**Kick-off: 1U blank panel for 19-inch racks**

Data-centre operators leave empty units in their server racks. Hot exhaust air returns through them to the cold aisle, and the cabling behind shows. We need a blank panel that closes one unit, packed with everything needed to fit it. Plan for 50,000 a year.

**Must fit**
- IEC 60297 / EIA-310 racks, 1U: panel 482.6 ±0.4 mm wide and at most 43.66 mm high, finish included. Units repeat every 44.45 mm.
- Posts 2 mm thick with 9.5 mm square holes. The holes we may use are 31.75 mm apart in height, in two columns 465.1 ±1.6 mm apart. The opening between the posts is 450 mm.
- Cables run behind and a door closes in front. Nothing may reach more than 15 mm behind the posts' front faces, or more than 8 mm ahead of them.

**Must do**
- Cover at least 95% of the 450 x 44.45 mm opening. It need not be airtight.
- Take a 50 N push at the middle of the front, with at most 2 mm of sag and no lasting bend.
- Weigh at most 0.36 kg with its fixings, so that a carton of 40 can be lifted by one person.
- Come off from the cold aisle with a cross-head driver, without moving neighbours or cables. The operators' servers fasten with M6 screws, and whatever we leave in the posts should serve the server that follows.
- Be light grey, with every visible surface and edge protected for indoor use up to 45 °C.

**Our shop**
We are a sheet-metal stamping shop. The largest press is 110 t. We have no belt deburring machine, so burrs come off at the grinding station, and that labour is scarce.

The designer's answer:

**What a blank panel has to resist**

The panel carries no equipment. Its work is to cover the opening, to stay clear of its neighbours and to take a hand's push. The push sets the section. 50 N at the middle, between screw lines 465.1 mm apart, gives a bending moment of 50 × 465.1 / 4 = 5,800 N mm.

A flat plate is the simplest answer, so I size it first. To sag no more than 2 mm it needs a second moment of area of about 250 mm4. At 43.2 mm high that means steel 4.1 mm thick, about 0.67 kg. Aluminium would have to be 5.9 mm thick and weighs 0.33 kg, which with fixings is just over the 0.36 kg limit. Both lose. Thin sheet with its long edges folded back puts the metal where it stiffens, and it suits a stamping shop.

I choose DC01, a soft cold-rolled steel that folds easily, 1.2 mm thick, with a flange along the top and the bottom. The total depth is 12 mm. The section then has about 870 mm4, against 6 for the same sheet left flat. The sag is 50 × 465.1³ / (48 × 210,000 × 870) = 0.6 mm. The highest stress along the channel is at the flanges' rear edges, 9.35 mm from the neutral axis: 5,800 × 9.35 / 870 = 62 MPa. I take yield as 140 MPa, the lower limit that EN 10130 gives for design.

A depth of 8 mm would leave no margin, at 1.9 mm of sag and 140 MPa. At the full 12 mm, sheet of 1.5 mm would bring the kit to about 0.38 kg, which is too heavy. Sheet of 1.0 mm would pass on paper. I keep 1.2 because the ears are flat and get no help from the flanges, and their bending strength goes with the thickness squared.

**Getting past the posts**

The flanges must enter the 450 mm opening while the ears stay in front of the posts, so they stop short of the ears. At 440 mm long they leave 5 mm a side, against about 1.5 mm of sideways play in the slots. The ears stop at the front of the posts and set the depth.

Where a flange ends, the folded metal would tear away from the flat ear. I put a notch there, 2 mm wide and 3 mm deep with a round end. The fold takes up the outer 2.4 mm of the height, so the notch reaches 0.6 mm past it at its deepest.

The flat sheet between screw head and flange is the other place to check. If the screws hold the ears rigidly, the channel's end slope of 50 × 465.1² / (16 × 210,000 × 870) = 0.0037 rad has to be bent into about 6.5 mm of flat sheet. That gives 210,000 × 1.2 × 0.0037 / (2 × 6.5) = 72 MPa. At the notches only 37.2 of the 43.2 mm height is left, which raises it to about 84 MPa. That is still well under yield.

**Height, and what the finish adds**

The standard stops at 43.66 mm, finish included. I fold to 43.2 mm. Powder at 0.08 mm a side brings it to 43.36. If both flanges stand open by half a degree, they add 0.17 mm over their 9.6 mm of straight height, and I allow 0.1 mm for scatter in the die. The height is then about 43.63 mm, and folds open by a full degree would pass the limit. That is tight, so the folds are coined against springback and the coated height is gauged.

**Fixing to square holes**

Push-in clips would hold so light a panel, but they leave nothing that an M6 server screw can use. Cage nuts do: they hook into the 9.5 mm holes and stay there for the next unit. Two screws would carry the load too. I use four, so that each ear is drawn down at top and bottom, and accept two more screws to undo.

The holes in the ears are slots of 10 x 7 mm, lying along the panel, or 9.84 x 6.84 mm once coated. The screw has a radius under its head that makes it 6.8 mm across there, which leaves 1.5 mm of sideways play each way. With the panel centred, a 1.6 mm error between the hole columns asks for 0.8 mm at each ear. A round 7 mm hole couldn't give that.

Up and down, that same radius nearly fills the slot. The cage nut has to take the error. Its wings are 7 mm wide in a 9.5 mm hole, so if they are hooked over the hole's side edges the cage slides at least 1 mm up or down. The installer uses this to even out the gaps to the neighbours.

The screw is a bought M6 x 12 pan head with a cross recess, zinc plated. The cage's hooks stand about 1.1 mm ahead of the post, and the ear beds on them. Coated ear, hooks, post and cage strip take 1.36 + 1.1 + 2 + 0.4 = 4.86 mm, and the nut is 4 mm thick. The tip therefore comes out 3.1 mm beyond the nut. A 10 mm screw would also pass the nut, but the longer one catches its thread with the panel 2 mm further off the posts. The head stands 4.6 mm high; a thumbscrew would need more room in front.

At 3 N m each screw clamps with about 3 / (0.2 × 0.006) = 2,500 N. The 12 mm head bears on some 54 mm² around the slot, so the ear sees about 47 MPa under the head and needs no washer. The 11 mm square nut overlaps the hole by 0.75 mm a side, with the cage's flat shoulders between nut and post.

**One die for cutting and folding**

Laser cutting and a press brake would mean 100,000 separate folds a year. At 50,000 panels I prefer a progressive die. The coil is slit to 482.6 mm and the panel lies across it, so the coil's edges become the ends of the ears and the folds cross the grain. One station pierces all four slots, which fixes their pitch. Later ones cut the gap between neighbours with the notches, wipe both flanges, and cut the ears free with their 5 mm corners.

The die asks for an inside fold radius of at least half the sheet; I use 1.2 mm. It also needs enough metal beside the slots, and the narrowest strip, between slot and ear edge, is 2.2 mm. My estimate for all stations together is 89 t, to be confirmed at tryout on the 110 t press.

The strip runs face up, which leaves the burr at the rear. Both flange edges and the backs of the ears and slots then go to the grinding station. The flanges' free corners are rounded to 1 mm.

Pre-painted coil would save a step but leave raw cut edges, so I coat after stamping: light grey epoxy-polyester powder over phosphate. The panel hangs by a slot, and the screw head covers the mark.

**From press to rack**

Stamp, grind, wash, coat, gauge height and slots, then pack with four screws and four cage nuts. The fixings lie loose behind the panel, since they are fitted only at the rack. There, the cage nuts go in first, from behind. The panel is held to the posts with its flanges inward, all four screws are started by hand, the gaps are evened out, and the screws are tightened.

**Check against the brief**

- Width: met, 482.76 mm coated against at most 483.0.
- Height: 43.36 mm nominal, and about 43.63 with both folds half a degree open. It holds only if the die keeps the folds within that, so it is to be tested at tryout and gauged in production.
- Hole columns 465.1 ±1.6 mm: met, 1.5 mm of play at each ear against 0.8 needed.
- Opening of 450 mm: met, flanges 440 mm long.
- Reach: met. The flanges end no more than 11 mm behind the posts' front faces, where 15 is allowed, and the screw heads stand about 7 mm ahead of them, where 8 is.
- Coverage: met, about 97% where 95% is asked. The gap to the neighbours totals 1.1 mm a unit, and the four notches, which lie inside the opening, add about 22 mm².
- Push of 50 N: met by calculation, 0.6 mm of sag and no more than about 84 MPa; to be tested.
- Mass: met, about 0.32 kg with fixings, of which the coated panel is 0.285.
- Removal and reuse: met. Four screws come out from the front, the panel draws straight forward, and the M6 cage nuts stay.
- Finish: met for the panel by coating after cutting, and the powder, cured far above 45 °C, bears that heat; thickness and adhesion to be tested. The screw heads stay zinc-coloured, not light grey: the buyer must agree to that, or they need paint.
- Volume and press: 50,000 a year suits the die; the tonnage is to be confirmed.
- Grinding labour: a weak spot, not costed. Two 440 mm flange edges on every panel are a lot of handwork, 44 km a year, and a belt machine would not reach past them to the ears and slots. This is unsolved: before release the hours must be worked out, and a station that flattens the burrs planned into the die.

Other points are still open. The ears bed on the cage nuts' hooks and not flat on the posts, so the clamp is to be tested for marks and loosening. The screws aren't captive and can be dropped into a live rack; the buyer is to say whether captive ones are needed. The coat insulates and there is no bare earth point, so the panel has no dependable earth bond. If the operators require one, a masked contact spot must be added. The coated slots have almost no spare width around the screw's head radius, so a coat over 0.1 mm would make the head ride on the slot's edge. Unless coating trials stay below that, the slots must be made wider.

design.py (build123d, millimetres) builds the pieces and their assembly, and ends with product, the parts list, where each made piece names the folder of its shop programs. Its other words: bodies: what moves as one, the first standing still; order: each copy with the way it comes from, and how far; stands: false if it is held, hung or bolted down; mounted: what a wall, door or bench holds; beside: lies by the product; yearly: how many are made in a year; spec: the ratings, loads, sizes and flows of such a product; tools: tool points with their payload.

FILE: design.py
"""1U 19-inch blanking panel, with the four screws and four cage nuts that it is sold with."""
from build123d import *


# Panel: ears and slots mate with the posts of an IEC 60297 / EIA-310 rack, 1U
WIDTH = 482.6
HEIGHT = 43.2  # stays under the standard's 43.66 with the powder coat and the scatter of the folds
SLOT_PITCH_X, SLOT_PITCH_Z = 465.1, 31.75
SLOT_L, SLOT_W = 10, 7
EAR_R = 5
SHEET = 1.2
BEND_R = 1.2  # inside the folds
DEPTH = 12
FLANGE_L = 440  # passes the 450 between the posts
FLANGE_R = 1
RELIEF_W, RELIEF_DEPTH = 2, 3
COAT_UM = 80  # powder coat

# Screw: ISO 7045 M6 x 12
THREAD_D, THREAD_PITCH, SCREW_L, TIP_CHAMFER, UNDER_HEAD_R = 6, 1, 12, 0.6, 0.4
HEAD_D, HEAD_H, HEAD_RIM, HEAD_TOP_D, HEAD_DOME_R = 12, 4.6, 2, 7.3, 5
RECESS_D, RECESS_W, RECESS_DEPTH, RECESS_TAPER = 6.8, 1.2, 3.4, 35  # cross recess

# Cage nut M6: the wings hook into the 9.5 square hole of an EIA-310 post, 2 thick
NUT_W, NUT_H, NUT_CORNER_R = 11, 4, 1
NUT_FACE_D, NUT_MOUTH_D = 12, 6.8  # only the corners are chamfered: the flat face bridges the hole
NUT_EDGE = 0.3  # lower edges clear the cage's bends
CAGE_STRIP, CAGE_BEND_R, HOOK_R = 0.4, 0.6, 1.8
CAGE_L, WING_L = 12.2, 7
FOOT_Y, SHOULDER_Y, NECK_Y, TIP_Y = 5.8, 6.3, 4.2, 6.4  # of the strip's middle
SHOULDER_Z, HOOK_Z, TIP_Z = 4.7, 7.6, 7.8  # the shoulders are flat: they lie between the nut and the post
TAB_W, TAB_H = 2.4, 2
CAGE_HOLE_D = 7

# The fixings are sold loose and fitted only at the rack; here they lie behind the panel
FIXING_PITCH, FIXING_Y = 14, 30
CAGE_NUTS_X, SCREWS_X = -195, -167


def make_panel():
    """Origin in the middle of the face; the flanges point to +y."""
    from_face = (Align.MIN, Align.CENTER)
    with BuildPart() as panel:
        # Channel: the face and both flanges
        with BuildSketch(Plane.YZ) as channel:
            Rectangle(DEPTH, HEIGHT, align=from_face)
            fillet(channel.vertices().group_by(Axis.X)[0], BEND_R + SHEET)
            with Locations((SHEET, 0)):
                RectangleRounded(2 * DEPTH, HEIGHT - 2 * SHEET, BEND_R, align=from_face, mode=Mode.SUBTRACT)
        extrude(amount=FLANGE_L / 2, both=True)
        fillet(panel.edges().filter_by(Axis.Z).group_by(Axis.Y)[-1], FLANGE_R)
        # Ears
        with BuildSketch(Plane.XZ):
            RectangleRounded(WIDTH, HEIGHT, EAR_R)
            Rectangle(FLANGE_L, HEIGHT, mode=Mode.SUBTRACT)
        extrude(amount=-SHEET)
        # Screw slots and bend reliefs
        with BuildSketch(Plane.XZ):
            with GridLocations(SLOT_PITCH_X, SLOT_PITCH_Z, 2, 2):
                SlotOverall(SLOT_L, SLOT_W)
            with GridLocations(FLANGE_L + RELIEF_W, HEIGHT, 2, 2):
                SlotOverall(2 * RELIEF_DEPTH, RELIEF_W, rotation=90)
        extrude(amount=-SHEET, mode=Mode.SUBTRACT)
    return panel.part


def make_screw():
    """Origin under the head; the shank points to -z."""
    with BuildPart() as screw:
        with BuildSketch(Plane.XZ):
            with BuildLine():
                side = Polyline((0, -SCREW_L), (THREAD_D / 2, -SCREW_L), (THREAD_D / 2, 0), (HEAD_D / 2, 0), (HEAD_D / 2, HEAD_RIM))
                dome = RadiusArc(side @ 1, (HEAD_TOP_D / 2, HEAD_H), -HEAD_DOME_R)
                Polyline(dome @ 1, (0, HEAD_H), side @ 0)
            make_face()
        revolve(axis=Axis.Z)
        chamfer(screw.edges().group_by(Axis.Z)[0], TIP_CHAMFER)
        under_head = screw.edges().filter_by(GeomType.CIRCLE).filter_by_position(Axis.Z, 0, 0)
        fillet(under_head.sort_by(SortBy.RADIUS)[0], UNDER_HEAD_R)
        # Cross recess
        for plane in (Plane.XZ, Plane.YZ):
            with BuildSketch(plane), Locations((0, HEAD_H)):
                Trapezoid(RECESS_D, RECESS_DEPTH, 90 - RECESS_TAPER, rotation=180, align=(Align.CENTER, Align.MIN))
            extrude(amount=RECESS_W / 2, both=True, mode=Mode.SUBTRACT)
    return screw.part


def make_cage():
    """Spring cage, standing on z = 0 with its wings up."""
    path = [(FOOT_Y, 0), (SHOULDER_Y, SHOULDER_Z), (NECK_Y, SHOULDER_Z), (NECK_Y, HOOK_Z), (TIP_Y, TIP_Z)]
    with BuildPart() as cage:
        # Floor, walls and wings
        with BuildSketch(Plane.YZ.shift_origin((0, 0, CAGE_STRIP / 2))):
            with BuildLine():
                FilletPolyline(*[(-y, z) for y, z in reversed(path)], *path, radius=[HOOK_R, *6 * [CAGE_BEND_R], HOOK_R])
            trace(line_width=CAGE_STRIP)
        extrude(amount=CAGE_L / 2, both=True)
        # The walls narrow to the wings
        with BuildSketch(Plane.XZ):
            side = [(CAGE_L / 2, 0), (CAGE_L / 2, CAGE_STRIP), (WING_L / 2, SHOULDER_Z + 2 * CAGE_STRIP), (WING_L / 2, TIP_Z + 2 * CAGE_STRIP)]
            Polygon(*side, *[(-x, z) for x, z in reversed(side)], align=None)
        extrude(amount=CAGE_L, both=True, mode=Mode.INTERSECT)
        # Four tabs keep the nut in
        with BuildSketch():
            with GridLocations(CAGE_L - CAGE_STRIP, NUT_W - TAB_W, 2, 2):
                Rectangle(CAGE_STRIP, TAB_W)
        extrude(amount=TAB_H)
        Hole(CAGE_HOLE_D / 2)
    return cage.part


def make_square_nut():
    """Stands on z = 0; its top face is drawn toward the post."""
    with BuildPart() as nut:
        with BuildSketch():
            RectangleRounded(NUT_W, NUT_W, NUT_CORNER_R)
        extrude(amount=NUT_H)
        chamfer(nut.edges().group_by(Axis.Z)[0], NUT_EDGE)
        # A cone of 45 degrees takes off the upper corners
        Cone(NUT_FACE_D / 2 + NUT_H, NUT_FACE_D / 2, NUT_H, align=(Align.CENTER, Align.CENTER, Align.MIN), mode=Mode.INTERSECT)
        with Locations((0, 0, NUT_H)):
            CounterSinkHole(THREAD_D / 2, NUT_MOUTH_D / 2, counter_sink_angle=90)
    return nut.part


if __name__ == "__main__":
    panel, screw, cage, square_nut = make_panel(), make_screw(), make_cage(), make_square_nut()
    four = GridLocations(FIXING_PITCH, FIXING_PITCH, 2, 2).locations
    assembly = Compound(children=[
        Location((0, 0, HEIGHT / 2)) * panel,  # Panel-1
        *[place * Location((SCREWS_X, FIXING_Y, HEAD_H), (180, 0, 0)) * screw for place in four],  # Screw
        *[place * Location((CAGE_NUTS_X, FIXING_Y, 0)) * cage for place in four],  # Cage
        *[place * Location((CAGE_NUTS_X, FIXING_Y, CAGE_STRIP)) * square_nut for place in four],  # Square nut
    ])

SCREWS = [f"Screw-{n}" for n in range(1, 5)]
CAGE_NUTS = [[f"Cage-{n}", f"Square nut-{n}"] for n in range(1, 5)]
CAGE_NUT = "cage nut M6 for 9.5 square hole"
PUSH = 50  # newtons: the rated push on the middle of the face; the panel carries no equipment

product = {
    "name": "1U 19-inch blanking panel",
    "yearly": 50000,
    "pieces": {
        "Panel": {"folder": "panel", "material": "steel DC01", "finish": "#d0d0c8 paint"},
        "Screw": {"bought": f"ISO7045 M{THREAD_D}x{SCREW_L}", "finish": "zinc steel"},
        "Cage": {"bought": CAGE_NUT, "material": "spring steel", "finish": "zinc steel"},
        "Square nut": {"bought": CAGE_NUT, "material": "cold-heading steel C10C", "finish": "zinc steel",
                       "threads": [{"male": False, "d": THREAD_D, "pitch": THREAD_PITCH, "from": [0, 0, 0], "to": [0, 0, NUT_H]}]},
    },
    "bodies": {"panel": ["Panel-1"]},  # each nut floats a little in its cage but is drawn fixed
    # In a rack: cage nuts into the posts, panel on, screws in. Here the kit is only laid out
    "order": [{"put": ["Panel-1"]},
              *[{"put": unit, "from": [0, 0, 1], "travel": 20} for unit in CAGE_NUTS],
              {"put": SCREWS, "from": [0, 0, 1], "travel": 20}],
    "stands": False,
    "mounted": ["Panel-1"],
    "beside": SCREWS + [copy for unit in CAGE_NUTS for copy in unit],
    "spec": {
        "size": [WIDTH, None, HEIGHT],
        "grams": 320,  # with the fixings; the coated panel alone has 285
        "mates": [["Panel-1", "rack 19 1U"]],
        # As fitted in a rack; the screws are not captive, and the cage nuts stay in the posts
        "swap": {"pull": [0, -1, 0], "grip": "Panel-1", "tools": True, "undo": SCREWS},
        "loads": [{"on": "Panel-1", "newtons": PUSH, "way": [0, 1, 0], "at": [0, 0, HEIGHT / 2]}],
    },
}
